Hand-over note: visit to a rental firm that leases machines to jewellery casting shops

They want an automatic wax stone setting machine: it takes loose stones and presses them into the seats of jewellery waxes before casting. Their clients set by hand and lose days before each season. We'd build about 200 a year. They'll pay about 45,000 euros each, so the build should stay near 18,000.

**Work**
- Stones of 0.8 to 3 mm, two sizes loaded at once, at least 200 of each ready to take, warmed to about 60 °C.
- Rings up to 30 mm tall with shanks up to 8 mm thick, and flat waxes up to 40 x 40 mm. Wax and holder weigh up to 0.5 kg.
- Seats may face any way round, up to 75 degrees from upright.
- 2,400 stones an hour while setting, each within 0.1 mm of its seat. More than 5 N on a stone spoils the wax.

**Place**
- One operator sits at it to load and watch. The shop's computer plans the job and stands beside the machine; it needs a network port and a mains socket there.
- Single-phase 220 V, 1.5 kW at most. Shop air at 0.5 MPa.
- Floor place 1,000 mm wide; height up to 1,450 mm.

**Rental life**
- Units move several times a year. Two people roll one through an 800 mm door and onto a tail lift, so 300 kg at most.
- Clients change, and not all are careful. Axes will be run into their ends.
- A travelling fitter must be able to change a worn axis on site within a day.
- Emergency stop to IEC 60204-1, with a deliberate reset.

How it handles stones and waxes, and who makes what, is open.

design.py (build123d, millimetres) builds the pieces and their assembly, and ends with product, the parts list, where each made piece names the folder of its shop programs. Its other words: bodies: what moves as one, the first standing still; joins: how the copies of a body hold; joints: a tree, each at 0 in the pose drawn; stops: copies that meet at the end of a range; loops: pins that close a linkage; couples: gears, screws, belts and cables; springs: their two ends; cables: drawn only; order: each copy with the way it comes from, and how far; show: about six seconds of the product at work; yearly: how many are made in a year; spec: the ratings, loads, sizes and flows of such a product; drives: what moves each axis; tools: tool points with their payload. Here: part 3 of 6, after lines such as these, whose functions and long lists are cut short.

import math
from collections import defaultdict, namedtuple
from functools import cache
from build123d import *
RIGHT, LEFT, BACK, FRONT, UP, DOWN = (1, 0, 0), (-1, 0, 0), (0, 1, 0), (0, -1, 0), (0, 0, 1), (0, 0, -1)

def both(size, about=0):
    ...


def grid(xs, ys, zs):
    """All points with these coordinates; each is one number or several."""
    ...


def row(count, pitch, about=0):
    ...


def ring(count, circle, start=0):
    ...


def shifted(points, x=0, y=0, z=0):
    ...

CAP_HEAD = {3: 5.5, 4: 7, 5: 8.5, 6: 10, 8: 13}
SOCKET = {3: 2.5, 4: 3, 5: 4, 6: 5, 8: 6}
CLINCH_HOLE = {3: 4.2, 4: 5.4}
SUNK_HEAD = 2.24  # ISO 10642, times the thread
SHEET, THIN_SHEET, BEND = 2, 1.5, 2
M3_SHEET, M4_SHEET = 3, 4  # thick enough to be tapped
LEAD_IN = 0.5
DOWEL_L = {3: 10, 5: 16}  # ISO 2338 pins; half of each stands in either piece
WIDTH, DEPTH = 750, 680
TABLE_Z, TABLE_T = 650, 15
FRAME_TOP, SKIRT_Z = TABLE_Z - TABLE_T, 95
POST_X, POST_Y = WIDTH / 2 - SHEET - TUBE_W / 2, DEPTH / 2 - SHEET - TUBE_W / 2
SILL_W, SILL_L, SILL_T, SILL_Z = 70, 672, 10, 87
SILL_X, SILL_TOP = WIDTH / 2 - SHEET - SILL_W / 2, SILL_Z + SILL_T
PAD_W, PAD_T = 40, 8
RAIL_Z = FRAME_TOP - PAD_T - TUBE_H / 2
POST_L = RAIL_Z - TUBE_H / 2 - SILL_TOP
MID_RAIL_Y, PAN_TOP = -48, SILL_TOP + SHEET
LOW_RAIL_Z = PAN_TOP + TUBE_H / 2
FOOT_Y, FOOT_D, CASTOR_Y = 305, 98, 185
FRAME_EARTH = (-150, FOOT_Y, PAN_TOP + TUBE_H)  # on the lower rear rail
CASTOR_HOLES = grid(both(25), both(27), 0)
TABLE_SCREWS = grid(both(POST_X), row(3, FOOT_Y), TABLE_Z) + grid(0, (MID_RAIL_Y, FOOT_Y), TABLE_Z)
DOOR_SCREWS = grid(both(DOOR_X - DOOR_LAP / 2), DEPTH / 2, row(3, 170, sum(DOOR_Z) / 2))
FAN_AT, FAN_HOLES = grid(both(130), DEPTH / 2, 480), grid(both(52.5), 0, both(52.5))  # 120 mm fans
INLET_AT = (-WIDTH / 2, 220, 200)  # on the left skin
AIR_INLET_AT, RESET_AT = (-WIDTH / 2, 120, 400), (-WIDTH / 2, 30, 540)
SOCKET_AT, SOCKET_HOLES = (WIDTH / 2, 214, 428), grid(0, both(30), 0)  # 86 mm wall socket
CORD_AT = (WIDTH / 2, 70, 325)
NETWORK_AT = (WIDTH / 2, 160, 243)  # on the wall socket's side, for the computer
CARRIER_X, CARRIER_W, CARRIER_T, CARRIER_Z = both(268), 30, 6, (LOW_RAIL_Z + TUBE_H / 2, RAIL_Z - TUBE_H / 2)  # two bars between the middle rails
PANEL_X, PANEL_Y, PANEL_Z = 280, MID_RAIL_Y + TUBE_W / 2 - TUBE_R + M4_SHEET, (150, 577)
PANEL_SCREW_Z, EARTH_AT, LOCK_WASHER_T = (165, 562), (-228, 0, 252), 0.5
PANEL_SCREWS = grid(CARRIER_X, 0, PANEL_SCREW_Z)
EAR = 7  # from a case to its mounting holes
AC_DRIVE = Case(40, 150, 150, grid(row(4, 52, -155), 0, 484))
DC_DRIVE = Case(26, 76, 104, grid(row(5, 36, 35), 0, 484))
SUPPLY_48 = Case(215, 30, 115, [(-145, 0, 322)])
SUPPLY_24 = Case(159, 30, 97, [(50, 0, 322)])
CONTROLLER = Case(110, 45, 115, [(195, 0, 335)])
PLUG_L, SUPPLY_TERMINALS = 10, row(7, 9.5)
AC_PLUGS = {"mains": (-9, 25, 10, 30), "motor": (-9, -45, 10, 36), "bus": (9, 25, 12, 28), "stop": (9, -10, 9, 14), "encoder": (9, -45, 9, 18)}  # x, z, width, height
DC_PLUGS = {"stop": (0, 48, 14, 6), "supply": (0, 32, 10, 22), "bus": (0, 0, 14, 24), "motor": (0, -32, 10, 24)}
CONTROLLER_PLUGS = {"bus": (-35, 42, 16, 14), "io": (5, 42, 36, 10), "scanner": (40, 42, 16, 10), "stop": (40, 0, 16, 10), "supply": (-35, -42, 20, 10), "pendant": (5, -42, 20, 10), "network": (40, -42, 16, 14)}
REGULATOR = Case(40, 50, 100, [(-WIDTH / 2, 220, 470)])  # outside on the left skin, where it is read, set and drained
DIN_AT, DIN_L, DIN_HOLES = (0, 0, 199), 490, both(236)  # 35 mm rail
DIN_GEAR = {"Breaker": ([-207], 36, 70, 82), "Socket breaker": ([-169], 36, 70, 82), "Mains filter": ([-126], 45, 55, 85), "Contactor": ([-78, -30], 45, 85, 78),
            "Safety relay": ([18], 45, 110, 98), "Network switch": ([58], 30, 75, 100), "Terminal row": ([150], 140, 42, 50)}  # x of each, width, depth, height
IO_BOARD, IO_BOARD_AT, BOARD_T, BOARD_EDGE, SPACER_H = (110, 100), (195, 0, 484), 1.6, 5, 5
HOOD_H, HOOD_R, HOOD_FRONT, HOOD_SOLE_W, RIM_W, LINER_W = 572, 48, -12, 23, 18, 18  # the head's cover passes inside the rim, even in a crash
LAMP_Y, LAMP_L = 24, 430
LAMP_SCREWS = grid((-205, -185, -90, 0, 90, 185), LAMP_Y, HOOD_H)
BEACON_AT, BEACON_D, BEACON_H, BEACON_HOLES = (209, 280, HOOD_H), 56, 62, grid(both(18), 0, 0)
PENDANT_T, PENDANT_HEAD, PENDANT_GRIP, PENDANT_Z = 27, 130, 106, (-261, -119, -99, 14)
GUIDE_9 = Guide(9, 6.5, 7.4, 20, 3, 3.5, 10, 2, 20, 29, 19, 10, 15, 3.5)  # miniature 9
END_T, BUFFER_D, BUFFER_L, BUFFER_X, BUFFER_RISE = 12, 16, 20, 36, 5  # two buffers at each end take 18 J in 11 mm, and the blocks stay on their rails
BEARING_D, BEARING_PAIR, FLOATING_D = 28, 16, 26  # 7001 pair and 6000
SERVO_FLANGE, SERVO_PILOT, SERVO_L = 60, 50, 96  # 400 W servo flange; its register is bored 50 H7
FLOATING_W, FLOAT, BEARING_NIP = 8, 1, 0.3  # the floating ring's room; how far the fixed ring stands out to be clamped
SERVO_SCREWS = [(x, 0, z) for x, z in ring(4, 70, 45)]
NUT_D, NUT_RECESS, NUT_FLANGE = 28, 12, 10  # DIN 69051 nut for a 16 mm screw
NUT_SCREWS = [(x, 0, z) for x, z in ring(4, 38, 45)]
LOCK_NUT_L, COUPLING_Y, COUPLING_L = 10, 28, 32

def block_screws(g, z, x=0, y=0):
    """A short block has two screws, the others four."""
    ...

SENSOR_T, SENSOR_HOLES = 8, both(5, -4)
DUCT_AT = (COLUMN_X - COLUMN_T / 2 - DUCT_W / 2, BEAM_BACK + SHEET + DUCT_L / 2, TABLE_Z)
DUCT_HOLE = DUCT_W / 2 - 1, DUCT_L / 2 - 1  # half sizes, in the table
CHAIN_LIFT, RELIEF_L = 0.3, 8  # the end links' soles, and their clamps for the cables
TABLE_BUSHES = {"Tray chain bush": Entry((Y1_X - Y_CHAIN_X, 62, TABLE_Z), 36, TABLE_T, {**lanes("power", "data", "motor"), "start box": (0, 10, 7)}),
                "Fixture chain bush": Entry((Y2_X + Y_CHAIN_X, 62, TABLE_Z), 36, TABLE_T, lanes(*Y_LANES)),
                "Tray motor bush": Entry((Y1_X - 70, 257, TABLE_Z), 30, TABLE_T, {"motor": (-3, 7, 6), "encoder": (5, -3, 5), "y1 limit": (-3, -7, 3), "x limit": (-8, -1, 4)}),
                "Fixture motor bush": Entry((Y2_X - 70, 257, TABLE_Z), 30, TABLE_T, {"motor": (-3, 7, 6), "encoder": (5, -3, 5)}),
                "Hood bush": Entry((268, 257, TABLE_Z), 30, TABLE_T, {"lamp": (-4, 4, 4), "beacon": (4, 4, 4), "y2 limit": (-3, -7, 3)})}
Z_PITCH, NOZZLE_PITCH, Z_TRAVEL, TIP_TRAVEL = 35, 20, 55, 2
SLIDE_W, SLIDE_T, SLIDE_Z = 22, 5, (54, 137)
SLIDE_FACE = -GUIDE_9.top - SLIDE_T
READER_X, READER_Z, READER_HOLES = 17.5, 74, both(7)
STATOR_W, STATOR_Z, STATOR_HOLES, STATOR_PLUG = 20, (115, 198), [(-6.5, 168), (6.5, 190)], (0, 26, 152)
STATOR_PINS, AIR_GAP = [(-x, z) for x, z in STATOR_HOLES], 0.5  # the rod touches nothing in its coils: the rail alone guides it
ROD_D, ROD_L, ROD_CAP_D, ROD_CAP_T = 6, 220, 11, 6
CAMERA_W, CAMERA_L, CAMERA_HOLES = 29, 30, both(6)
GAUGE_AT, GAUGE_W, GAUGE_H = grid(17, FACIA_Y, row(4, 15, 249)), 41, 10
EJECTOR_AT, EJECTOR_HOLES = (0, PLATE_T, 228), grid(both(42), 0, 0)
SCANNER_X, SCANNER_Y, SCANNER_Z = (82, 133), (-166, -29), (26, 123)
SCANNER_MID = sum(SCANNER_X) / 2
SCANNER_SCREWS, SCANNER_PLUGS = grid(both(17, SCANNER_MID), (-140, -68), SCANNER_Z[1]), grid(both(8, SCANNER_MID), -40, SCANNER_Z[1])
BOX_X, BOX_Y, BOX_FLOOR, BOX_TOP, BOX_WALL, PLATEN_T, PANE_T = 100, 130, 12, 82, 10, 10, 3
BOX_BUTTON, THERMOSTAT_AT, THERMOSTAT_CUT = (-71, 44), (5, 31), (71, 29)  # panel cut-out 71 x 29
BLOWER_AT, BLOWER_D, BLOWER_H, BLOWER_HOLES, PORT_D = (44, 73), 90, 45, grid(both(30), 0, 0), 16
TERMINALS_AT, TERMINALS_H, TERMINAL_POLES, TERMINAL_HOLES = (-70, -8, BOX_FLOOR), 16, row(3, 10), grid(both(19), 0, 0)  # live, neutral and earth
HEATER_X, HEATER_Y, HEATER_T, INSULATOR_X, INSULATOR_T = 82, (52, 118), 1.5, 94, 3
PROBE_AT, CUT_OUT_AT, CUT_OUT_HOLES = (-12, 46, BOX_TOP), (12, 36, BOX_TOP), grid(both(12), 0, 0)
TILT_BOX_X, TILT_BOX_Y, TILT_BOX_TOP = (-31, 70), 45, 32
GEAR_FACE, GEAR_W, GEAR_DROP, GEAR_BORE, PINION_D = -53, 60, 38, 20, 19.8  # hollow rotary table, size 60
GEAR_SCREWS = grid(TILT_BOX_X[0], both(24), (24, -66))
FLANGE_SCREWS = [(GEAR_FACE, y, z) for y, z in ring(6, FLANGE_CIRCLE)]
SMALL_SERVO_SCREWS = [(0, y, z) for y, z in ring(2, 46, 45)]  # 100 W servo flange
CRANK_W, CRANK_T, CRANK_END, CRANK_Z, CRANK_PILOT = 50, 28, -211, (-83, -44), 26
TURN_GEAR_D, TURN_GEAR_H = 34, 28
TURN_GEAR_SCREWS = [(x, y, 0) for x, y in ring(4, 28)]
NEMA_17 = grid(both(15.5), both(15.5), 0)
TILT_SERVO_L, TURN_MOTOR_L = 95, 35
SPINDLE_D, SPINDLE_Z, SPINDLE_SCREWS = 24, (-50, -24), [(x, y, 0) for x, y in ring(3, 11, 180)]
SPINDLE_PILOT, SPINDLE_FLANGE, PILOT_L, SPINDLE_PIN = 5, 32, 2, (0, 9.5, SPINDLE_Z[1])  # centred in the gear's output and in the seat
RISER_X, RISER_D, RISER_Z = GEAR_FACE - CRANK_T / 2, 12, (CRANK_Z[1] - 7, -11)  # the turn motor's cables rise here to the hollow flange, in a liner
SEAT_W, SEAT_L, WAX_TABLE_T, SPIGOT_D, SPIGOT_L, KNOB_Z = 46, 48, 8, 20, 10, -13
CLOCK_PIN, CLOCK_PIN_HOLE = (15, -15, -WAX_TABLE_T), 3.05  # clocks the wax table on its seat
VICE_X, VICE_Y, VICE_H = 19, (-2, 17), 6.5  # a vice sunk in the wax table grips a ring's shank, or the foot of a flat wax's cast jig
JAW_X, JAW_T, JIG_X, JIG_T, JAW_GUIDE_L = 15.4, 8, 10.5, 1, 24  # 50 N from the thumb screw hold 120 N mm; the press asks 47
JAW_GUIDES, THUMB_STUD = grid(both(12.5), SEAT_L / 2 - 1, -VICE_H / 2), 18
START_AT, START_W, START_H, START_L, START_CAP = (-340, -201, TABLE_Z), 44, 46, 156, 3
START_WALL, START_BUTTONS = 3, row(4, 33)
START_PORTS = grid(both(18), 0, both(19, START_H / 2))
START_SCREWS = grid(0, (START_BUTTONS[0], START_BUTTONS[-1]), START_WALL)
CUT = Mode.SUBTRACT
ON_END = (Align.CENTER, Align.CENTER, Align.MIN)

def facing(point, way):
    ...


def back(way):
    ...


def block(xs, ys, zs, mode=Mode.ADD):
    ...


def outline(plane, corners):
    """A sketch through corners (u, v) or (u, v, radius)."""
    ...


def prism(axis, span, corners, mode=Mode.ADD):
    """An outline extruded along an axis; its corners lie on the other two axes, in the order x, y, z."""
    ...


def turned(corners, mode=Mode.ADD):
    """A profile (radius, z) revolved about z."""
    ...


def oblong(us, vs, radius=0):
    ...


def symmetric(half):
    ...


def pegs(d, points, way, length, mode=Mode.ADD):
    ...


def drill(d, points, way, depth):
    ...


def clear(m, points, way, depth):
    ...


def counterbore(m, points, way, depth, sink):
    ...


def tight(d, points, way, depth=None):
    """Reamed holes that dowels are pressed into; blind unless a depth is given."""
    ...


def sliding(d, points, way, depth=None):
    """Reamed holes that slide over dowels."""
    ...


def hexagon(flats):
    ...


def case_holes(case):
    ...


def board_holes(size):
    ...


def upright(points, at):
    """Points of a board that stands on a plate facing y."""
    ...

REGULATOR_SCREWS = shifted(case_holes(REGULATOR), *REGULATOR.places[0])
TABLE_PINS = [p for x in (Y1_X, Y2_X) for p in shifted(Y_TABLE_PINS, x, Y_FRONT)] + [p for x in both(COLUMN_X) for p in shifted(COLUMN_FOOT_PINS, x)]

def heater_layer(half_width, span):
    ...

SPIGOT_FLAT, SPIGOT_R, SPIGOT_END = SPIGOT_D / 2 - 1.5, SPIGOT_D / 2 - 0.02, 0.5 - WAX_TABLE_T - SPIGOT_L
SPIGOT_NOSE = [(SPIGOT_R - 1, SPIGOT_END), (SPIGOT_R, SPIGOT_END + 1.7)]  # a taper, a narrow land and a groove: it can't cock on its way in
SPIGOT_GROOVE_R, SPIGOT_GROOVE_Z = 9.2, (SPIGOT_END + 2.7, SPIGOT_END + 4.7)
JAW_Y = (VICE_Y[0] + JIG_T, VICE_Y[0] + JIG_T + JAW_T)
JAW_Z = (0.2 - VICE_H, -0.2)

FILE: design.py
@cache
def make_wax_table():
    r, groove, (near, far) = SPIGOT_R, SPIGOT_GROOVE_R, SPIGOT_GROOVE_Z
    wall = JAW_GUIDES[0][1] - VICE_Y[1]
    with BuildPart() as table:
        prism("z", (-WAX_TABLE_T, 0), oblong(both(SEAT_W / 2 - 1), both(SEAT_L / 2 - 1), 3))
        turned([(0, SPIGOT_END), *SPIGOT_NOSE, (r, near), (groove, near), (groove, far), (r, far), (r, -WAX_TABLE_T), (0, -WAX_TABLE_T)])
        block(both(SPIGOT_D), (-SPIGOT_D, -SPIGOT_FLAT), (SPIGOT_END, -WAX_TABLE_T), CUT)  # the knob's tip bears on this flat
        drill(CLOCK_PIN_HOLE, [CLOCK_PIN], UP, WAX_TABLE_T)
        prism("z", (-VICE_H, 0), oblong(both(VICE_X), VICE_Y, 3.5), CUT)
        tight(3, JAW_GUIDES, FRONT, wall)
        drill(3, [(0, *JAW_GUIDES[0][1:])], FRONT, wall)
    return table.part


@cache
def make_wax_jaw():
    with BuildPart() as jaw:
        block(both(JAW_X), JAW_Y, JAW_Z)
        drill(3.1, JAW_GUIDES, FRONT, JAW_GUIDE_L)
    return jaw.part


@cache
def make_wax_jig():
    """The jaw's soft face: it presses the wax evenly against the table's rigid wall."""
    with BuildPart() as jig:
        prism("y", (VICE_Y[0], JAW_Y[0]), oblong(both(JIG_X), JAW_Z, 1))
    return jig.part


# ======== Standard parts
@cache
def make_screw(kind, m, length):
    """Origin where the head bears; the shank points down."""
    r, lead = m / 2, 0.12 * m
    tip = [(0, -length), (r - lead, -length), (r, lead - length)]
    cap, button, sunk = CAP_HEAD[m] / 2, 0.95 * m, SUNK_HEAD * m / 2
    head, top, key = {"Cap": ([(r, 0), (cap, 0), (cap, 0.9 * m), (0.9 * cap, m)], m, SOCKET[m]),
                      "Button": ([(r, 0), (button, 0), (button, 0.1 * m), (0.75 * m, 0.38 * m), (0.45 * m, 0.55 * m)], 0.55 * m, 0.63 * m),
                      "Sunk": ([(r, r - sunk), (sunk, 0)], 0, 0.63 * m),
                      "Set": ([(r, 0)], 0, r)}[kind]
    with BuildPart() as screw:
        turned([*tip, *head, (0, top)])
        prism("z", (top - 0.45 * m, top), hexagon(key), CUT)
    return screw.part


@cache
def make_nut(bore, flats, height):
    with BuildPart() as nut:
        prism("z", (0, height), hexagon(flats))
        turned([(bore / 2, 0), (flats / 2, 0), (flats, height / 2), (flats / 2, height), (bore / 2, height)], Mode.INTERSECT)
    return nut.part


@cache
def make_clinch_nut(m, body, height):
    with BuildPart() as nut:
        turned([(m / 2, -0.9), (CLINCH_HOLE[m] / 2, -0.9), (CLINCH_HOLE[m] / 2, 0), (body / 2, 0), (body / 2, height), (m / 2, height)])
    return nut.part


@cache
def make_sleeve(bore, outside, length):
    """A plain ring or pin, standing on its end."""
    with BuildPart() as sleeve:
        Cylinder(outside / 2, length, align=ON_END)
        if bore:
            drill(bore, [(0, 0, 0)], UP, length)
    return sleeve.part


@cache
def make_dowel(d, length):
    r, lead = d / 2, d / 10
    with BuildPart() as pin:
        turned([(0, 0), (r - lead, 0), (r, lead), (r, length - lead), (r - lead, length), (0, length)])
    return pin.part


@cache
def make_grommet(hole, bore, panel):
    """The panel lies under z = 0; without a bore it is blind."""
    r = hole / 2
    with BuildPart() as grommet:
        turned([(bore / 2, 1.2), (r + 1.5, 1.2), (r + 2, 0), (r, 0), (r, -panel), (r + 0.7, -panel), (r - 0.5, -panel - 2), (bore / 2, -panel - 2)])
    return grommet.part


def make_cable_entry(entry):
    with BuildPart() as bush:
        add(make_grommet(entry.hole, 0, entry.panel))
        for x, y, d in entry.cables.values():
            drill(d + 0.1, [(x, y, 2)], DOWN, entry.panel + 4)
    return bush.part


@cache
def make_duct_grommet():
    """Origin on the table top, in the middle of the duct."""
    x, y = DUCT_HOLE
    with BuildPart() as grommet:
        prism("z", (-TABLE_T, 0), oblong(both(x), both(y), 8))
        prism("z", (-TABLE_T - 2, -TABLE_T), oblong(both(x + 2), both(y + 2), 10))
        prism("z", (-TABLE_T - 2, 0), oblong(both(x - 2), both(y - 2), 6), CUT)
    return grommet.part


BUTTON_TABS = grid(both(3), both(3), 0)  # two for the contact, two for the lamp


@cache
def make_push_button(d):
    """Origin on the panel."""
    r = d / 2
    with BuildPart() as button:
        turned([(0, 1.2), (r - 3.5, 1.2), (r - 3.5, 0.6), (r - 2.5, 0.6), (r - 2.5, 1.8), (r + 0.5, 1.8), (r + 1.5, 0), (r, 0), (r, -18), (r - 3, -18), (r - 3, -24), (0, -24)])
        for x, y, _ in BUTTON_TABS:
            block(both(1.4, x), both(0.3, y), (-28, -24))
    return button.part


@cache
def make_start_button():
    with BuildPart() as button:
        add(make_push_button(19))
        for side in (-1, 1):  # its two clips
            prism("y", both(2), [(side * 8.5, -START_WALL), (side * 10.1, -START_WALL), (side * 9.2, -START_WALL - 5), (side * 8.5, -START_WALL - 5)])
    return button.part


@cache
def make_hatch_knob():
    with BuildPart() as knob:
        turned([(0, -M4_SHEET), (2, -M4_SHEET), (2, 0), (4, 0), (4, 7), (7, 8), (7, 12, 1.5), (0, 12)])
    return knob.part


@cache
def make_earth_lug():
    with BuildPart() as lug:
        prism("y", (0, 1), oblong(both(4), (-12, 4), 3))
        pegs(5, [(0, 2.5, -8)], DOWN, 10)
        clear(4, [(0, 0, 0)], BACK, 1)
    return lug.part


@cache
def make_foot_base():
    r = FOOT_D / 2
    with BuildPart() as base:
        turned([(0, 0), (r, 0), (r, 13, 3), (r - 12, 24, 15), (12, 38), (8, 38), (8, 28), (0, 28)])
        pegs(20, grid(both(r - 11), 0, 10), UP, 19)
        drill(11, grid(both(r - 11), 0, 0), UP, 35)
    return base.part


@cache
def make_foot_stud():
    with BuildPart() as stud:
        turned([(0, 28), (8, 28), (8, 38), (5.5, 41), (5.5, 46), (8, 46), (8, 139), (7, 140), (0, 140)])
        prism("z", (47, 62), hexagon(22))
    return stud.part


@cache
def make_castor():
    """Origin in the middle of its plate's top."""
    axle, wheel = (-20, -52.5), 63
    with BuildPart() as castor:
        prism("z", (-4, 0), oblong(both(32), both(35), 6))
        pegs(44, [(0, 0, -4)], DOWN, 10)
        for x in both(16.25):
            prism("x", both(1.25, x), [(20, -12), (14, -30), (axle[0] + 8, axle[1] - 11, 8), (axle[0] - 12, axle[1] - 11, 8), (-24, -12)])
        block(both(17.5), (-24, 20), (-16, -12))
        with Locations(facing((0, *axle), RIGHT)):
            turned_wheel = outline(Plane.XZ, [(0, -14), (wheel / 2, -14, 5), (wheel / 2, 14, 5), (0, 14)])
            add(revolve(turned_wheel.faces(), Axis.Z, mode=Mode.PRIVATE))
        pegs(12, [(-21, *axle)], RIGHT, 42)
        prism("x", both(13), [(-22, -13), (-52, -19), (-66, -14), (-66, -17), (-52, -22), (-22, -16)])  # brake pedal
        clear(6, CASTOR_HOLES, DOWN, 4)
    return castor.part


@cache
def make_fan():
    """Origin in the face that lies on the door."""
    with BuildPart() as fan:
        prism("y", (-25, 0), oblong(both(60), both(60), 6))
        drill(115, [(0, 0, 0)], FRONT, 25)
        pegs(42, [(0, -1, 0)], FRONT, 23)
        block(both(58), (-4, -1), both(2.5))
        block(both(2.5), (-4, -1), both(58))
        with Locations(*[Pos(0, -15, 0) * Rot(0, 360 * k / 7, 0) * Pos(37, 0, 0) * Rot(35, 0, 0) for k in range(7)]):
            Box(36, 1.5, 24)
        drill(4, FAN_HOLES, FRONT, 10)
    return fan.part


def snap_in(width, height, depth, panel, radius):
    """The body of a unit that snaps into a panel from y < 0, with a clip on each side."""
    prism("y", (0, depth), oblong(both(width / 2), both(height / 2), radius))
    for side in (-1, 1):
        x = side * width / 2
        prism("z", both(height / 5), [(x - side, panel), (x + side * 0.55, panel), (x, panel + 4), (x - side, panel + 4)])


@cache
def make_mains_inlet():
    with BuildPart() as inlet:
        prism("y", (-3, 0), oblong(both(26), both(16), 2))
        snap_in(47.8, 27.8, 28, SHEET, 1)
        prism("y", (-3, 14), [(-21, -8), (3, -8), (3, 3), (-2, 8), (-16, 8), (-21, 3)], CUT)
        pegs(3, [(-16, 14, -2), (-9, 14, 2), (-2, 14, -2)], FRONT, 13)
        block((8, 20), (-6, -3), both(9))
    return inlet.part


@cache
def make_air_inlet():
    with BuildPart() as union:
        prism("z", (0, 6), hexagon(17))
        pegs(14, [(0, 0, 16)], DOWN, 38)
        drill(6, [(0, 0, 16)], DOWN, 38)
    return union.part


@cache
def make_network_socket():
    with BuildPart() as coupler:
        pegs(26, [(0, 0, 0)], UP, 3)
        pegs(20, [(0, 0, 0)], DOWN, 30)
        for span in ((-12, 3), (-30, -15)):  # RJ45
            block(both(5.9), both(4.1), span, CUT)
    return coupler.part


@cache
def make_wall_socket():
    with BuildPart() as socket:
        prism("x", (0, 9), oblong(both(43), both(43), 3))
        block((9, 10), both(22), both(32))
        prism("x", (-22, 0), oblong(both(23), both(25), 4))
        for y, z in ((-6.5, 18), (6.5, 18), (0, -5), (-7, -18), (7, -18)):
            block((2, 10), both(1, y), both(4, z), CUT)
        counterbore(4, shifted(SOCKET_HOLES, x=9), LEFT, 9, 4)
    return socket.part


def cased(case):
    """A case on the electrical plate with its two ears; it faces y."""
    block(both(case.width / 2), (0, case.depth), both(case.height / 2))
    block(both(min(case.width / 2, 20)), (0, 2), both(case.height / 2 + 2 * EAR))
    clear(4, case_holes(case), BACK, 2)


def plug_blocks(case, plugs):
    """Keyed plugs on a case's face."""
    for x, z, width, height in plugs.values():
        block(both(width / 2, x), (case.depth, case.depth + PLUG_L), both(height / 2, z))


@cache
def make_ac_drive():
    with BuildPart() as drive:
        cased(AC_DRIVE)
        plug_blocks(AC_DRIVE, AC_PLUGS)
        block(both(14), (AC_DRIVE.depth - 1, AC_DRIVE.depth), (54, 68), CUT)
        for z in row(9, 14):
            block((12, 20), (8, 90), both(4, z), CUT)
    return drive.part


@cache
def make_dc_drive():
    with BuildPart() as drive:
        cased(DC_DRIVE)
        plug_blocks(DC_DRIVE, DC_PLUGS)
    return drive.part


def power_supply(case):
    with BuildPart() as supply:
        cased(case)
        block((case.width / 2 - 16, case.width / 2), (16, case.depth), both(case.height / 2), CUT)
        pegs(6, grid(case.width / 2 - 8, 16, SUPPLY_TERMINALS), BACK, 3)
        for x in row(8, 14, -10):
            block(both(3, x), (case.depth - 1, case.depth), both(case.height / 3), CUT)
    return supply.part


@cache
def make_48_volt_supply():
    return power_supply(SUPPLY_48)


@cache
def make_24_volt_supply():
    return power_supply(SUPPLY_24)


@cache
def make_motion_controller():
    with BuildPart() as controller:
        cased(CONTROLLER)
        plug_blocks(CONTROLLER, CONTROLLER_PLUGS)
    return controller.part


@cache
def make_air_regulator():
    with BuildPart() as regulator:
        cased(REGULATOR._replace(depth=2))
        block(both(REGULATOR.width / 2), (2, REGULATOR.depth), both(20))
        pegs(30, [(0, 30, 20)], UP, 28)  # knob
        pegs(32, [(0, 30, -20)], DOWN, 30)  # filter bowl
        pegs(30, [(0, REGULATOR.depth, 0)], BACK, 12)  # gauge
        pegs(14, [(-32, 30, 0)], RIGHT, 64)
        drill(6, [(-32, 30, 0)], RIGHT, 64)
        drill(8, [(32, 30, 0)], LEFT, 32)
    return regulator.part


@cache
def make_din_rail():
    with BuildPart() as rail:
        prism("x", both(DIN_L / 2), [(0, -13.5), (0, 13.5), (6.5, 13.5), (6.5, 17.5), (7.5, 17.5), (7.5, 12.5), (1, 12.5), (1, -12.5), (7.5, -12.5), (7.5, -17.5), (6.5, -17.5), (6.5, -13.5)])
        clear(4, grid(DIN_HOLES, 0, 0), BACK, 1)
    return rail.part


@cache
def make_din_gear(name):
    _, width, depth, height = DIN_GEAR[name]
    with BuildPart() as gear:
        block(both(width / 2), (7.5, depth - 12), both(height / 2))
        block(both(width / 2), (depth - 12, depth), both(height / 4))
        for side in (-1, 1):  # its clips
            prism("x", both(width / 2), [(7.5, side * 17.5), (6.5, side * 17.5), (6.5, side * 16.9), (4.5, side * 17.7), (4.5, side * 19), (7.5, side * 19)])
        drill(5, grid(row(int(width // 11), 11), depth - 12, both(height / 2 - 6)), FRONT, 4)  # terminals
    return gear.part


@cache
def make_lamp():
    with BuildPart() as lamp:
        prism("x", both(LAMP_L / 2), [(-12, 0), (12, 0), (12, -12, 5), (-12, -12, 5)])
        drill(4, shifted(LAMP_SCREWS, y=-LAMP_Y, z=-HOOD_H), DOWN, 8)
    return lamp.part


@cache
def make_beacon_base():
    with BuildPart() as base:
        turned([(0, 0), (BEACON_D / 2, 0), (BEACON_D / 2, 30), (BEACON_D / 2 - 3, 30), (BEACON_D / 2 - 3, 33), (8, 33), (8, 50), (0, 50)])
        drill(4, BEACON_HOLES, UP, 9)
    return base.part


@cache
def make_beacon_dome():
    r = BEACON_D / 2 - 1
    with BuildPart() as dome:
        turned([(r - 2, 30), (r, 30), (r, BEACON_H, 12), (0, BEACON_H), (0, BEACON_H - 2), (r - 2, BEACON_H - 2, 10)])
        for z in row(4, 4, 41):  # the lens's ribs
            turned([(r, z - 1), (r + 0.6, z), (r, z + 1)])
    return dome.part


PENDANT_SCREEN = (both(52), (-90, -16))


@cache
def make_pendant():
    low, waist, neck, top = PENDANT_Z
    with BuildPart() as pendant:
        prism("x", (0, PENDANT_T), symmetric([(PENDANT_GRIP / 2, low, 14), (PENDANT_GRIP / 2, waist, 20), (PENDANT_HEAD / 2, neck, 20), (PENDANT_HEAD / 2, top, 22)]))
        fillet(pendant.faces().sort_by(Axis.X)[-1].edges(), 5)
        block((PENDANT_T - 1.5, PENDANT_T), *PENDANT_SCREEN, CUT)
        for z in row(14, 8, -185):  # ribs of the grip
            for y in both(PENDANT_GRIP / 2):
                block((3, PENDANT_T - 8), both(1, y), both(1.5, z), CUT)
        block((0, 14), both(12), (-20, 0), CUT)  # the hook goes in here
        block((8.5, 14), both(12), (0, 11), CUT)
        pegs(26, [(PENDANT_T / 2 + 1, 0, low)], DOWN, 32)
        pegs(16, [(PENDANT_T / 2 + 1, 0, low - 32)], DOWN, 12)
    return pendant.part


@cache
def make_pendant_screen():
    with BuildPart() as screen:
        block((PENDANT_T - 1.5, PENDANT_T - 0.5), *PENDANT_SCREEN)
    return screen.part


def keys(places):
    with BuildPart() as pad:
        with Locations(*[(PENDANT_T + 0.6, y, z) for y, z in places]):
            Box(1.2, 12, 11)
    return pad.part


KEY_COLUMNS, KEY_ROWS = row(5, 17), row(9, 14.5, -182)


@cache
def make_pendant_function_keys():
    return keys([(y, -102) for y in row(5, 21)] + [(y, z) for y in KEY_COLUMNS for z in KEY_ROWS[:2]] + [(y, KEY_ROWS[2]) for y in KEY_COLUMNS[3:]])


@cache
def make_pendant_jog_keys():
    left, middle, right = KEY_COLUMNS[:3]
    cross = [(left, KEY_ROWS[7]), (right, KEY_ROWS[7]), (middle, KEY_ROWS[8]), (middle, KEY_ROWS[6])]
    return keys([(y, z) for y in KEY_COLUMNS[3:] for z in KEY_ROWS[3:]] + [(y, z) for y in KEY_COLUMNS[:3] for z in KEY_ROWS[2:6]] + cross)


@cache
def make_stop_button():
    with BuildPart() as button:
        turned([(0, 0), (9, 0), (9, 8), (13, 10), (13, 17, 3), (0, 19)])
    return button.part


@cache
def make_key_switch():
    with BuildPart() as switch:
        turned([(0, 0), (10, 0), (10, 5), (7, 7), (0, 7)])
        prism("y", both(1), [(-3, 7), (3, 7), (3, 10), (8, 12, 2), (8, 22, 4), (-8, 22, 4), (-8, 12, 2), (-3, 10)])
    return switch.part


# ======== Bought units of the linear axes
def rail_section(g, play):
    w, n, h = g.width / 2 + play, g.waist / 2 + play, g.height
    return symmetric([(w, -play), (w, 0.45 * h), (n, 0.58 * h), (n, 0.68 * h), (w, 0.8 * h), (w, h + play)])


@cache
def make_rail(g, length, holes):
    with BuildPart() as rail:
        prism("y", both(length / 2), rail_section(g, 0))
        counterbore(g.screw, grid(0, row(holes, g.pitch), g.height), DOWN, g.height, g.sink)
    return rail.part


@cache
def make_rail_block(g):
    with BuildPart() as runner:
        block(both(g.block_w / 2), both(g.steel_l / 2), (g.gap, g.top))
        block(both(g.block_w / 2 - 0.4), both(g.block_l / 2), (g.gap, g.top - 0.6))  # end caps and wipers
        prism("y", both(g.block_l / 2), rail_section(g, 0.1), CUT)
        drill(g.screw, block_screws(g, g.top), DOWN, g.thread_depth)
    return runner.part


@cache
def make_ball_screw(m):
    """Along z from the floating bearing's shoulder; journals of 10 k6, flush with that bearing, and 12; drive end of 10."""
    end, nut = m.block_y, m.block_y + BEARING_PAIR + LOCK_NUT_L + 1
    with BuildPart() as screw:
        turned([(0, -FLOATING_W), (5 - LEAD_IN, -FLOATING_W), (5.005, LEAD_IN - FLOATING_W), (5.005, 0), (7.2, 0), (8, 0.8), (8, end - 0.8), (7.2, end), (6, end), (6, nut), (5, nut), (5, nut + 13.5), (4.5, nut + 14), (0, nut + 14)])
        prism("z", (-FLOATING_W, 5 - FLOATING_W), hexagon(5), CUT)  # a key holds it here while the lock nut is tightened
    return screw.part


@cache
def make_ball_nut():
    with BuildPart() as nut:
        turned([(8.2, -NUT_FLANGE), (24, -NUT_FLANGE), (24, 0), (NUT_D / 2 - 0.01, 0), (NUT_D / 2 - 0.01, 46.2), (13.2, 47), (8.2, 47)])
        block(both(30), both(20), (-NUT_FLANGE, 47), Mode.INTERSECT)
        clear(5, [(x, z, 0) for x, _, z in NUT_SCREWS], DOWN, NUT_FLANGE)
    return nut.part


@cache
def make_lock_nut():
    with BuildPart() as nut:
        prism("z", (4, LOCK_NUT_L), hexagon(17))
        pegs(16.8, [(0, 0, 0)], UP, 4)
        drill(12, [(0, 0, 0)], UP, LOCK_NUT_L)
    return nut.part


@cache
def make_coupling():
    with BuildPart() as coupling:
        turned([(5, 0), (15, 0), (15, 12), (13, 12), (13, 20), (15, 20), (15, COUPLING_L), (7, COUPLING_L), (7, 15), (5, 15)])
        drill(5, [(10.5, 15, 6), (10.5, 15, COUPLING_L - 6)], FRONT, 12)  # its two clamp screws
    return coupling.part


def servo(flange, pilot, length, shaft, holes, screw, plate):
    """Origin in the flange's face; the case stands on it, and its corners leave room for the key."""
    half, corner = flange / 2, flange / 2 - 2.1 * screw
    notched = [(half, -corner), (half, corner), (corner, corner, 3), (corner, half)]
    with BuildPart() as motor:
        prism("z", (0, plate), oblong(both(half), both(half), 3))
        prism("z", (plate, length - 20), symmetric([(corner, -half), (corner, -corner, 3), *notched]))
        prism("z", (length - 20, length), ring(8, flange * 0.98, 22.5))  # encoder
        pegs(pilot - 0.03, [(0, 0, 0)], DOWN, 2.5)
        block((-half - 10, -half + 3), both(8), (length - 38, length - 24))  # power plug
        block((-half - 8, -half + 4), both(7), (length - 17, length - 4))  # encoder plug
        drill(shaft + 0.1, [(0, 0, -3)], UP, 30.1)
        clear(screw, holes, UP, plate)
    return motor.part


@cache
def make_servo():
    return servo(SERVO_FLANGE, SERVO_PILOT, SERVO_L, 14, [(x, z, 0) for x, _, z in SERVO_SCREWS], 5, 7)


@cache
def make_tilt_servo():
    return servo(40, 30, TILT_SERVO_L, 8, [(-z, y, 0) for _, y, z in SMALL_SERVO_SCREWS], 4, 5)


@cache
def make_buffer():
    with BuildPart() as buffer:
        turned([(0, -6), (2, -6), (2, 0), (BUFFER_D / 2, 0), (BUFFER_D / 2, BUFFER_L, 2), (0, BUFFER_L)])
    return buffer.part


@cache
def make_limit_sensor():
    with BuildPart() as sensor:
        prism("x", (0, SENSOR_T), oblong(both(8), (-14, 12), 2))
        clear(3, grid(0, 0, SENSOR_HOLES), RIGHT, SENSOR_T)
    return sensor.part


def cheeks(c, end, inner):
    """Half a link's two side plates: the inner ones with pins, or the outer ones with eyes."""
    r, outer_face = c.height / 2, c.width / 2
    span = (outer_face - 2 * c.plate - 0.25, outer_face - c.plate - 0.25) if inner else (outer_face - c.plate, outer_face)
    for side, way in ((1, BACK), (-1, FRONT)):
        block((end, c.pitch / 2), [side * v for v in span], both(r))
        pegs(c.height, [(end, side * span[0], 0)], way, c.plate)
        if inner:
            pegs(c.pin - 0.2, [(end, side * span[0], 0)], way, outer_face - span[0] - 0.4)
        else:
            drill(c.pin, [(end, side * span[0], 0)], way, c.plate)


@cache
def make_chain_link(c):
    """Along x from its eyes to its pins."""
    with BuildPart() as link:
        web = (c.height / 2 + 0.3, c.pitch - c.height / 2 - 0.3)
        block(web, both(c.width / 2), both(c.height / 2))
        block(web, both(c.width / 2 - 2 * c.plate - 0.25), both(c.height / 2 - c.plate), CUT)
        cheeks(c, 0, False)
        cheeks(c, c.pitch, True)
    return link.part


@cache
def make_chain_end(c, fixed):
    """An end link: the fixed one has pins, and its sole on the outside of the loop; the moving one has eyes, and its sole inside."""
    r = c.height / 2
    span, screws, sole = ((-4, c.pitch - r - 0.3), c.pitch - c.reach, 1) if fixed else ((r + 0.3, c.pitch), c.reach, -1)
    with BuildPart() as link:
        block(span, both(c.width / 2), (-sole * r, sole * (r + CHAIN_LIFT)))
        block(span, both(c.width / 2 - 2 * c.plate - 0.25), (-sole * r, sole * (r + CHAIN_LIFT - 2)), CUT)
        cheeks(c, c.pitch * fixed, fixed)
        clamp = (span[0] - RELIEF_L, span[0]) if fixed else (span[1], span[1] + RELIEF_L)  # the strain relief grips each cable
        block(clamp, both(c.width / 2), (-sole * r, sole * (r + CHAIN_LIFT)))
        for across, out, d in c.lanes:
            drill(d + 0.1, [(clamp[0], across, out)], RIGHT, RELIEF_L)
        clear(c.screw, grid(screws, c.holes, -c.height), UP, 2 * c.height)
    return link.part


# ======== Bought units of the head
@cache
def make_z_stator():
    with BuildPart() as stator:
        prism("z", STATOR_Z, oblong(both(STATOR_W / 2), both(STATOR_W / 2), 1))
        block(both(5), (STATOR_W / 2, STATOR_PLUG[1] + 5), (STATOR_PLUG[2] - 12, STATOR_PLUG[2]))  # plug
        drill(ROD_D + 2 * AIR_GAP, [(0, 0, STATOR_Z[0])], UP, ROD_L)
        sliding(3, [(x, STATOR_W / 2, z) for x, z in STATOR_PINS], FRONT)
        clear(3, [(x, -STATOR_W / 2, z) for x, z in STATOR_HOLES], BACK, STATOR_W)
    return stator.part


@cache
def make_z_rod():
    with BuildPart() as rod:
        Cylinder(ROD_D / 2, ROD_L, align=ON_END)
        drill(3, [(0, 0, 0)], UP, 8)
        drill(3, [(0, 0, ROD_L)], DOWN, 8)
    return rod.part


@cache
def make_scale_reader():
    with BuildPart() as reader:
        block(both(5), (SLIDE_FACE, 0), both(12))
        clear(3, grid(0, 0, READER_HOLES), FRONT, -SLIDE_FACE)
    return reader.part


@cache
def make_scale_tape():
    with BuildPart() as tape:
        block((SLIDE_W / 2, SLIDE_W / 2 + 1), (SLIDE_FACE, -GUIDE_9.top), (READER_Z - 6, READER_Z + Z_TRAVEL + 6))
    return tape.part


@cache
def make_tube_fitting():
    with BuildPart() as fitting:
        prism("z", (0, 6), hexagon(8))
        turned([(0, -4), (2.5, -4), (2.5, 0), (4, 0), (4, 14), (3, 14), (3, 15.5), (4.2, 15.5), (4.2, 17), (0, 17)])
        drill(4, [(0, 0, 17)], DOWN, 13)
        drill(2.5, [(0, 0, -4)], UP, 9)
    return fitting.part


@cache
def make_camera():
    """Origin in its back; it looks along z."""
    with BuildPart() as camera:
        prism("z", (0, CAMERA_L), oblong(both(CAMERA_W / 2), both(CAMERA_W / 2), 2))
        turned([(0, CAMERA_L), (9, CAMERA_L), (9, 40), (12, 40), (12, 46), (6, 46), (6, 44), (0, 44)])  # lens and ring light
        drill(3, grid(CAMERA_HOLES, 0, 0), UP, 6)
        drill(3, grid(0, CAMERA_W / 2, [CAMERA_L / 2 + z for z in CAMERA_HOLES]), FRONT, 6)
    return camera.part


@cache
def make_vacuum_gauge():
    with BuildPart() as gauge:
        block(both(GAUGE_W / 2), (-2.5, 0), both(GAUGE_H / 2))
        snap_in(GAUGE_W - 2.2, GAUGE_H - 1.2, 28, THIN_SHEET, 0.5)
        block(both(9), (-2.5, -2), both(3.5), CUT)
        pegs(4, grid(both(15), -2.5, 0), FRONT, 0.6)
    return gauge.part


@cache
def make_ejector_block():
    with BuildPart() as manifold:
        block(both(50), (0, 5), both(20))
        for x in row(4, 17):
            block(both(8, x), (5, 30), both(20))
            pegs(8, [(x, 16, -20)], DOWN, 8)
            drill(4, [(x, 16, -28)], UP, 12)
        block(both(34), (5, 18), both(20))
        pegs(10, [(34, 12, 12)], RIGHT, 10)
        drill(6, [(44, 12, 12)], LEFT, 10)
        clear(4, EJECTOR_HOLES, BACK, 5)
    return manifold.part


@cache
def make_scanner():
    (front, rear), (low, top) = SCANNER_Y, SCANNER_Z
    with BuildPart() as scanner:
        prism("x", SCANNER_X, [(front, low, 3), (-118, low), (-110, low + 19), (-64, low), (rear, low + 22, 3), (rear, top, 3), (front, top, 3)])
        drill(4, SCANNER_SCREWS, DOWN, 10)
        drill(3.5, grid(both(8, SCANNER_MID), front, both(16, 73)), BACK, 5)
        for x, way in zip(SCANNER_X, (RIGHT, LEFT)):  # the screws of its lids
            drill(6, [(x, -132, top - 6), (x, -132, low + 6), (x, rear - 7, top - 6)], way, 2)
            seam = both(0.25, x + 3 * way[0])
            block(seam, (front, front + 0.5), SCANNER_Z, CUT)
            block(seam, SCANNER_Y, (top - 0.5, top), CUT)
        block(both(18, SCANNER_MID), (-152, -140), (low, low + 1), CUT)  # the laser's window
        pegs(11, SCANNER_PLUGS, UP, 30)
    return scanner.part


# ======== Bought units of the tray box and the tilt-rotary unit
@cache
def make_thermostat():
    with BuildPart() as controller:
        prism("y", (-4, 0), oblong(both(38.5), both(17.5), 2))
        snap_in(THERMOSTAT_CUT[0] - 0.2, THERMOSTAT_CUT[1] - 0.2, 70, BOX_WALL, 3)
        block((-32, 11), (-4, -3.3), both(10.5), CUT)
        with Locations(*grid((18, 27), -4.3, both(5))):
            Box(5, 1, 5)
    return controller.part


@cache
def make_tray_terminals():
    with BuildPart() as terminals:
        prism("z", (0, 3), oblong(both(23), both(9), 2))
        block(both(15), both(9), (3, TERMINALS_H))
        drill(5, grid(TERMINAL_POLES, both(5), TERMINALS_H), DOWN, 4)
        clear(3, TERMINAL_HOLES, UP, 3)
    return terminals.part


@cache
def make_blower():
    with BuildPart() as blower:
        turned([(0, 0), (BLOWER_D / 2, 0), (BLOWER_D / 2, BLOWER_H, 6), (PORT_D / 2, BLOWER_H), (PORT_D / 2, BOX_TOP - BOX_FLOOR + 5), (0, BOX_TOP - BOX_FLOOR + 5)])
        drill(PORT_D - 3, [(0, 0, 15)], UP, BOX_TOP)
        block((-62, 0), (14, 42), (8, 36))  # outlet
        block((-62, -30), (17, 39), (11, 33), CUT)
        drill(4, BLOWER_HOLES, UP, 10)
    return blower.part


@cache
def make_heater():
    return heater_layer(HEATER_X, (BOX_TOP - HEATER_T, BOX_TOP))


@cache
def make_probe():
    with BuildPart() as probe:
        prism("z", (-1, 0), oblong(both(4), (-12, 4), 3))
        pegs(5, [(0, -7, -3)], FRONT, 14)
        clear(3, [(0, 0, 0)], DOWN, 1)
    return probe.part


@cache
def make_cut_out():
    with BuildPart() as switch:
        prism("z", (-1, 0), oblong(both(16), both(5), 4))
        pegs(16, [(0, 0, 0)], DOWN, 11)
        block(both(2.4), both(14), (-11, -10.4))
        clear(3, CUT_OUT_HOLES, DOWN, 1)
    return switch.part


GEAR_BACK, GEAR_FRONT = TILT_BOX_X[0], GEAR_FACE + 2
GEAR_WHEEL = (GEAR_FRONT + 4, GEAR_FRONT + 10)


@cache
def make_tilt_gear_case():
    with BuildPart() as case:
        prism("x", (GEAR_FRONT, GEAR_BACK), oblong(both(GEAR_W / 2), (-73, GEAR_W / 2), 3))
        drill(56.2, [(GEAR_WHEEL[0], 0, 0)], RIGHT, GEAR_WHEEL[1] - GEAR_WHEEL[0])
        drill(48.1, [(GEAR_FRONT, 0, 0)], RIGHT, 4)
        drill(GEAR_BORE, [(GEAR_BACK, 0, 0)], LEFT, 20)
        drill(PINION_D + 0.2, [(GEAR_BACK, 0, -GEAR_DROP)], LEFT, GEAR_BACK - GEAR_WHEEL[0])
        drill(30, [(GEAR_BACK, 0, -GEAR_DROP)], LEFT, 2.6)
        drill(4, GEAR_SCREWS + shifted(SMALL_SERVO_SCREWS, GEAR_BACK, 0, -GEAR_DROP), LEFT, 9)
    return case.part


@cache
def make_tilt_gear_table():
    with BuildPart() as table:
        pegs(56, [(GEAR_WHEEL[0] + 0.05, 0, 0)], RIGHT, GEAR_WHEEL[1] - GEAR_WHEEL[0] - 0.1)
        pegs(48, [(GEAR_FACE, 0, 0)], RIGHT, 7)
        pegs(CRANK_PILOT - 0.03, [(GEAR_FACE, 0, 0)], LEFT, 3)
        drill(GEAR_BORE, [(GEAR_BACK, 0, 0)], LEFT, 30)
        drill(4, FLANGE_SCREWS, RIGHT, 9)
    return table.part


@cache
def make_input_hub(bore, outside, length):
    """A reducer's pinion or wave generator, with the thread of its set screw."""
    with BuildPart() as hub:
        add(make_sleeve(bore, outside, length))
        drill(3, [(0, 0, length - 4)], RIGHT, outside)
    return hub.part


TURN_GEAR_TOP = CRANK_Z[0] + TURN_GEAR_H


@cache
def make_turn_gear_case():
    low, r = CRANK_Z[0], TURN_GEAR_D / 2 - 0.02
    with BuildPart() as case:
        turned([(11.05, low), (r, low), (r, TURN_GEAR_TOP), (9.05, TURN_GEAR_TOP), (9.05, TURN_GEAR_TOP - 7), (11.05, TURN_GEAR_TOP - 7)])
        drill(3, shifted(TURN_GEAR_SCREWS, z=TURN_GEAR_TOP), DOWN, 7)
    return case.part

@cache
def make_turn_flexspline():
    low, shoulder = CRANK_Z[0] + 2.1, TURN_GEAR_TOP - 7.05
    with BuildPart() as cup:
        turned([(9.5, low), (11, low), (11, shoulder), (9, shoulder), (9, SPINDLE_Z[0]), (0, SPINDLE_Z[0]), (0, shoulder - 2), (9.5, shoulder - 2)])
        drill(3, shifted(SPINDLE_SCREWS, z=SPINDLE_Z[0]), DOWN, 8)
        drill(SPINDLE_PILOT, [(0, 0, SPINDLE_Z[0])], DOWN, PILOT_L + 1)
    return cup.part


def nema_17(span):
    prism("z", span, [(17, -21), (21, -17), (21, 17), (17, 21), (-17, 21), (-21, 17), (-21, -17), (-17, -21)])


TURN_STACK = (-25, -11)


@cache
def make_turn_motor_shields():
    """Origin in the flange's face; the encoder lies in the rear shield."""
    with BuildPart() as shields:
        nema_17((TURN_STACK[1], 0))
        nema_17((-TURN_MOTOR_L, TURN_STACK[0]))
        pegs(22, [(0, 0, 2)], DOWN, TURN_MOTOR_L)
        block(both(8), (21, 27), (2 - TURN_MOTOR_L, TURN_STACK[0]))  # plug
        drill(5.1, [(0, 0, 2)], DOWN, 30.1)
        counterbore(3, shifted(NEMA_17, z=-TURN_MOTOR_L), UP, TURN_MOTOR_L, 5)
    return shields.part


@cache
def make_turn_motor_stator():
    with BuildPart() as stator:
        nema_17(TURN_STACK)
        drill(22, [(0, 0, 0)], DOWN, TURN_MOTOR_L)
        clear(3, NEMA_17, DOWN, TURN_MOTOR_L)
    return stator.part


@cache
def make_riser_liner():
    (low, top), r = RISER_Z, RISER_D / 2 - 0.03
    with BuildPart() as liner:
        turned([(r - 0.6, low, 0.25), (r, low), (r, top), (r - 0.6, top, 0.5)])
    return liner.part


@cache
def make_thumb_screw():
    """Origin at its tip."""
    with BuildPart() as screw:
        turned([(0, 0), (1.1, 0), (1.5, 0.4), (1.5, THUMB_STUD), (3.2, THUMB_STUD), (3.2, THUMB_STUD + 6, 0.5), (0, THUMB_STUD + 6)])
        drill(0.8, [(x, y, THUMB_STUD) for x, y in ring(12, 6.6)], UP, 6)
    return screw.part


KNOB_STUD = 20


@cache
def make_clamp_knob():
    """Origin at its tip."""
    with BuildPart() as knob:
        turned([(0, 0), (2, 0), (2.5, 0.5), (2.5, KNOB_STUD - 3), (6, KNOB_STUD - 3), (6, KNOB_STUD), (12, KNOB_STUD + 1), (12, KNOB_STUD + 11, 2), (3, KNOB_STUD + 11), (3, KNOB_STUD + 10), (0, KNOB_STUD + 10)])
        drill(3, [(x, y, KNOB_STUD) for x, y in ring(12, 25.5)], UP, 11)
    return knob.part


# ======== Where each copy stands, what it moves with, and the order of assembly
PLACES, SCREWS = defaultdict(list), {}
BODIES, JOINS, JOINTS, STOPS, COUPLES, LOOPS, DRIVES, SPRINGS, ORDER = defaultdict(list, frame=[]), [], [], [], [], [], [], [], []
HERE = Location()


def tidy(vector):
    return [round(v, 3) + 0 for v in vector]


def join(kind, first, *others):
    JOINS.extend([first, other, kind] for other in others)


class Bench:
    """Puts pieces on one body, in the coordinates of a unit, and lists the steps."""

    def __init__(self, frame=HERE, body="frame", steps=ORDER):
        self.frame, self.body, self.steps = frame, body, steps

    def at(self, place=HERE, body=None):
        return Bench(self.frame * place, body or self.body, self.steps)

    def aside(self):
        """A bench for a group that is built first."""
        return Bench(self.frame, self.body, [])

    def point(self, point):
        return tidy((self.frame * Pos(point)).position)

    def way(self, way):
        return tidy(Vector(self.point(way)) - Vector(self.point((0, 0, 0))))

    def copy(self, piece, place=HERE, body=None):
        PLACES[piece].append(self.frame * place)
        name = f"{piece}-{len(PLACES[piece])}"
        BODIES[body or self.body].append(name)
        return name

    def step(self, names, side, travel, **words):
        self.steps.append({"put": names, "from": self.way(side), "travel": travel, **words})

    def fit(self, piece, place=HERE, side=UP, travel=150, body=None, **words):
        name = self.copy(piece, place, body)
        self.step([name], side, travel, **words)
        return name

    def fit_all(self, piece, places, side=UP, travel=150):
        names = [self.copy(piece, place) for place in places]
        self.step(names, side, travel)
        return names

    def unit(self, parts, side, travel, **words):
        """The parts of one bought unit: (piece, place, body)."""
        names = [self.copy(*part) for part in parts]
        self.step(names, side, travel, **words)
        return names

    def mount(self, name, group, side, travel):
        self.steps.append({"group": name, "steps": group.steps})
        self.step([f"@{name}"], side, travel)

    def fit_with_nuts(self, piece, m, points, way, side=UP, travel=150):
        """A sheet whose clinch nuts are pressed in first, behind the points, for screws that are driven that way."""
        g = self.aside()
        sheet = g.fit(piece)
        join("press", sheet, *g.fit_all(f"Clinch nut M{m}", [facing(Vector(p) + Vector(way) * SHEET, way) for p in points], way, 10))
        self.mount(f"{piece.lower()} with nuts", g, side, travel)
        return sheet

    def screws(self, kind, m, length, points, way, through=0, path=None, **words):
        """Screws that are driven that way; through: how far before the points their heads bear. On the axes they take medium thread locker."""
        piece = f"{kind} screw M{m}x{length}"
        SCREWS[piece] = (kind, m, length)
        names = [self.copy(piece, facing(Vector(p) - Vector(way) * through, back(way))) for p in points]
        if path:
            self.steps.append({"put": names, "path": path})
        else:
            self.step(names, back(way), length + 10, **words)
        return names

    def dowels(self, d, host, points, way, sunk=None):
        """Pins that are pressed that way into the host, by half their length or that far."""
        places = [facing(Vector(p) + Vector(way) * (sunk or DOWEL_L[d] / 2), back(way)) for p in points]
        join("press", host, *self.fit_all(f"Dowel {d}x{DOWEL_L[d]}", places, back(way), 20))

    def joint(self, name, kind, on, moves, at, axis, **words):
        JOINTS.append({"name": name, "type": kind, "on": on, "moves": moves, "at": self.point(at), "axis": self.way(axis), **words})


def stop(joint, at, *between):
    STOPS.append({"joint": joint, "at": at, "between": list(between)})


def drive(joint, by, rated, peak, speed, brake=False):
    DRIVES.append({"joint": joint, "by": by, "rated": rated, "peak": peak, "speed": speed, "brake": brake})


ALONG_Y, ALONG_MINUS_Y, HALF_TURN = Rot(-90, 0, 0), Rot(90, 0, 0), Rot(0, 0, 180)
machine = Bench()


def weld_base():
    """MIG welded; the skins are stitched to the tubes from inside."""
    b = machine
    sills = b.fit_all("Sill", [Pos(-SILL_X, 0, SILL_Z) * HALF_TURN, Pos(SILL_X, 0, SILL_Z)])
    pan = b.fit("Floor pan")
    posts = b.fit_all("Post", [Pos(p) for p in grid(both(POST_X), (-POST_Y, MID_RAIL_Y, POST_Y), SILL_TOP + POST_L / 2)])
    lying = [(MID_RAIL_Y, Rot(0, 0, 90) * ALONG_MINUS_Y), (FOOT_Y, Rot(0, 0, -90) * ALONG_MINUS_Y)]
    lows = b.fit_all("Cross rail", [Pos(0, y, LOW_RAIL_Z) * turn for y, turn in lying])
    carriers = b.fit_all("Plate carrier", [Pos(x, PANEL_Y - M4_SHEET, 0) for x in CARRIER_X], BACK)
    sides = b.fit_all("Side rail", [Pos(x, 0, RAIL_Z) * ALONG_MINUS_Y for x in both(POST_X)])
    crosses = b.fit_all("Cross rail", [Pos(0, y, RAIL_Z) * turn for y, turn in lying])
    pads = b.fit_all("Table pad", [Pos(x, y, FRAME_TOP - PAD_T) for x, y, _ in TABLE_SCREWS])
    knee = b.fit("Knee panel", side=FRONT, travel=300)
    skins = b.fit_with_nuts("Left skin", 4, REGULATOR_SCREWS, RIGHT, LEFT), b.fit_with_nuts("Right skin", 4, shifted(SOCKET_HOLES, *SOCKET_AT), LEFT, RIGHT)
    rear = b.fit_with_nuts("Rear frame", 4, DOOR_SCREWS, FRONT, BACK)
    for k in (0, 1):
        own = posts[3 * k:3 * k + 3]
        join("weld", sills[k], *own, pan)
        join("weld", sides[k], *own, *crosses, *pads[3 * k:3 * k + 3])
        join("weld", crosses[k], pads[6 + k])
        join("weld", lows[k], posts[k + 1], posts[k + 4])
        join("weld", skins[k], *own, rear, knee)
        join("weld", carriers[k], lows[0], crosses[0])
    join("weld", knee, pan)
    join("weld", rear, pan)
    return skins


def fit_feet():
    b = machine
    for (x, y, z), trail in zip(grid(both(SILL_X), both(CASTOR_Y), SILL_Z), (HERE, HERE, HALF_TURN, HERE)):
        b.fit("Castor", Pos(x, y, z) * trail, DOWN, 60)
        b.screws("Cap", 6, 12, shifted(CASTOR_HOLES, x, y, z), UP, 4)
    for x, y, _ in grid(both(POST_X), both(FOOT_Y), 0):
        foot = b.aside()
        foot.unit([("Foot base", Pos(x, y, 0) * Rot(0, 0, 25)), ("Foot stud", Pos(x, y, 0))], UP, 100)
        foot.fit("Foot nut", Pos(x, y, SILL_Z - 14.8), UP, 90)
        b.mount(f"foot {len(PLACES['Foot nut'])}", foot, DOWN, 80)


def fit_board(b, name, size, at, way):
    """A board on four spacers, on a plate; its parts face that way."""
    holes = upright(board_holes(size), at)
    b.fit_all("Board spacer", [facing(p, way) for p in holes], way, 30)
    board = b.fit(name, Pos(Vector(at) + Vector(way) * SPACER_H) * (ALONG_Y if way == BACK else ALONG_MINUS_Y), way, 60)
    b.screws("Cap", 3, 12, holes, back(way), SPACER_H + BOARD_T)
    return board


EARTH_LUGS = {}


def fit_earth(b, name, place, onward=()):
    """A lug, a toothed washer and a screw of their own, on a spot that is masked from the coat; onward: the rest of their way out."""
    e = b.at(place)
    path = [e.way((0, 20, 0)), *onward]
    for piece, at in (("Earth lug", HERE), ("Earth washer", facing((0, 1, 0), BACK))):
        e.steps.append({"put": [e.copy(piece, at)], "path": path})
    e.screws("Button", 4, 6, [(0, 0, 0)], FRONT, 1 + LOCK_WASHER_T, path)
    EARTH_LUGS[name] = e, (0, 4, -36), (0, 2.5, -18)


def fit_electrics(left_skin, right_skin):
    fit_earth(machine, "frame", Pos(FRAME_EARTH) * HALF_TURN * ALONG_MINUS_Y, [[0, -150, 0], [0, 0, 600]])
    b = machine
    join("snap", b.fit("Mains inlet", Pos(INLET_AT) * Rot(0, 0, -90), LEFT, 60), left_skin)
    for name, at, way in (("Air inlet", AIR_INLET_AT, LEFT), ("Network socket", NETWORK_AT, RIGHT), ("Reset button", RESET_AT, LEFT)):
        b.fit(name, facing(at, way), way, 60)
        b.steps.append({"put": [b.copy(f"{name} nut", facing(Vector(at) - Vector(way) * SHEET, back(way)))], "path": [[-way[0] * WIDTH / 2, 0, 0], [0, DEPTH / 2, 0]]})
    b.fit("Air regulator", Pos(REGULATOR.places[0]) * Rot(0, 0, 90), LEFT, 60)
    b.screws("Cap", 4, 8, REGULATOR_SCREWS, RIGHT, 2)
    b.fit("Wall socket", Pos(SOCKET_AT), RIGHT, 60)
    b.screws("Button", 4, 10, shifted(SOCKET_HOLES, *SOCKET_AT), LEFT, 5)
    join("snap", b.fit("Cord grommet", facing(CORD_AT, RIGHT), RIGHT, 30), right_skin)

    b = machine.at(Pos(0, PANEL_Y, 0))
    g = b.aside()
    g.fit("Electrical plate")
    for name, case in (("AC servo drive", AC_DRIVE), ("DC servo drive", DC_DRIVE), ("Supply 48 V", SUPPLY_48), ("Supply 24 V", SUPPLY_24), ("Motion controller", CONTROLLER)):
        g.fit_all(name, [Pos(at) for at in case.places], BACK, 200)
        g.screws("Cap", 4, 8, [p for at in case.places for p in shifted(case_holes(case), *at)], FRONT, 2)
    fit_board(g, "IO board", IO_BOARD, IO_BOARD_AT, BACK)
    rail = g.fit("DIN rail", Pos(DIN_AT), BACK, 200)
    g.screws("Button", 4, 6, shifted(grid(DIN_HOLES, 0, 0), *DIN_AT), FRONT, 1)
    for name, (xs, *_) in DIN_GEAR.items():
        join("snap", rail, *g.fit_all(name, [Pos(x, 0, DIN_AT[2]) for x in xs], BACK, 150))
    fit_earth(g, "plate", Pos(EARTH_AT) * Rot(0, 90, 0))
    b.mount("electrical plate", g, BACK, 400)
    b.screws("Cap", 5, 12, PANEL_SCREWS, FRONT)

    b = machine
    door = b.aside()
    door.fit("Rear door")
    door.fit_all("Fan", [Pos(at) for at in FAN_AT], FRONT, 60)
    door.screws("Button", 4, 10, [p for at in FAN_AT for p in shifted(FAN_HOLES, *at)], FRONT, SHEET)
    b.mount("rear door", door, BACK, 80)
    b.screws("Button", 4, 8, DOOR_SCREWS, FRONT, SHEET)


def fit_table():
    b = machine
    g = b.aside()
    table = g.fit("Table", Pos(0, 0, TABLE_Z))
    join("glue", g.fit("Duct grommet", Pos(DUCT_AT), DOWN, 30), table)
    g.dowels(5, table, shifted(TABLE_PINS, z=TABLE_Z), DOWN)
    b.mount("table", g, UP, 150)
    b.screws("Sunk", 8, 25, TABLE_SCREWS, DOWN)
    join("snap", table, *[b.fit(name, Pos(bush.at), UP, 40) for name, bush in TABLE_BUSHES.items()])
    s = b.at(Pos(START_AT))
    box = s.fit("Start box")
    s.screws("Button", 4, 12, START_SCREWS, DOWN)
    join("snap", box, *s.fit_all("Start button", [Pos(0, y, START_H) for y in START_BUTTONS], UP, 50))
    for y, way, plug in zip(both(START_L / 2 + START_CAP / 2), (FRONT, BACK), ("Blind grommet", "Start box grommet")):
        cap = s.fit("Start box cap", Pos(0, y, 0), way, 30)
        s.screws("Button", 3, 10, shifted(START_PORTS, y=y), back(way), START_CAP / 2)
        join("snap", s.fit(plug, facing((0, y + way[1] * START_CAP / 2, START_H / 2), way), way, 20), cap)
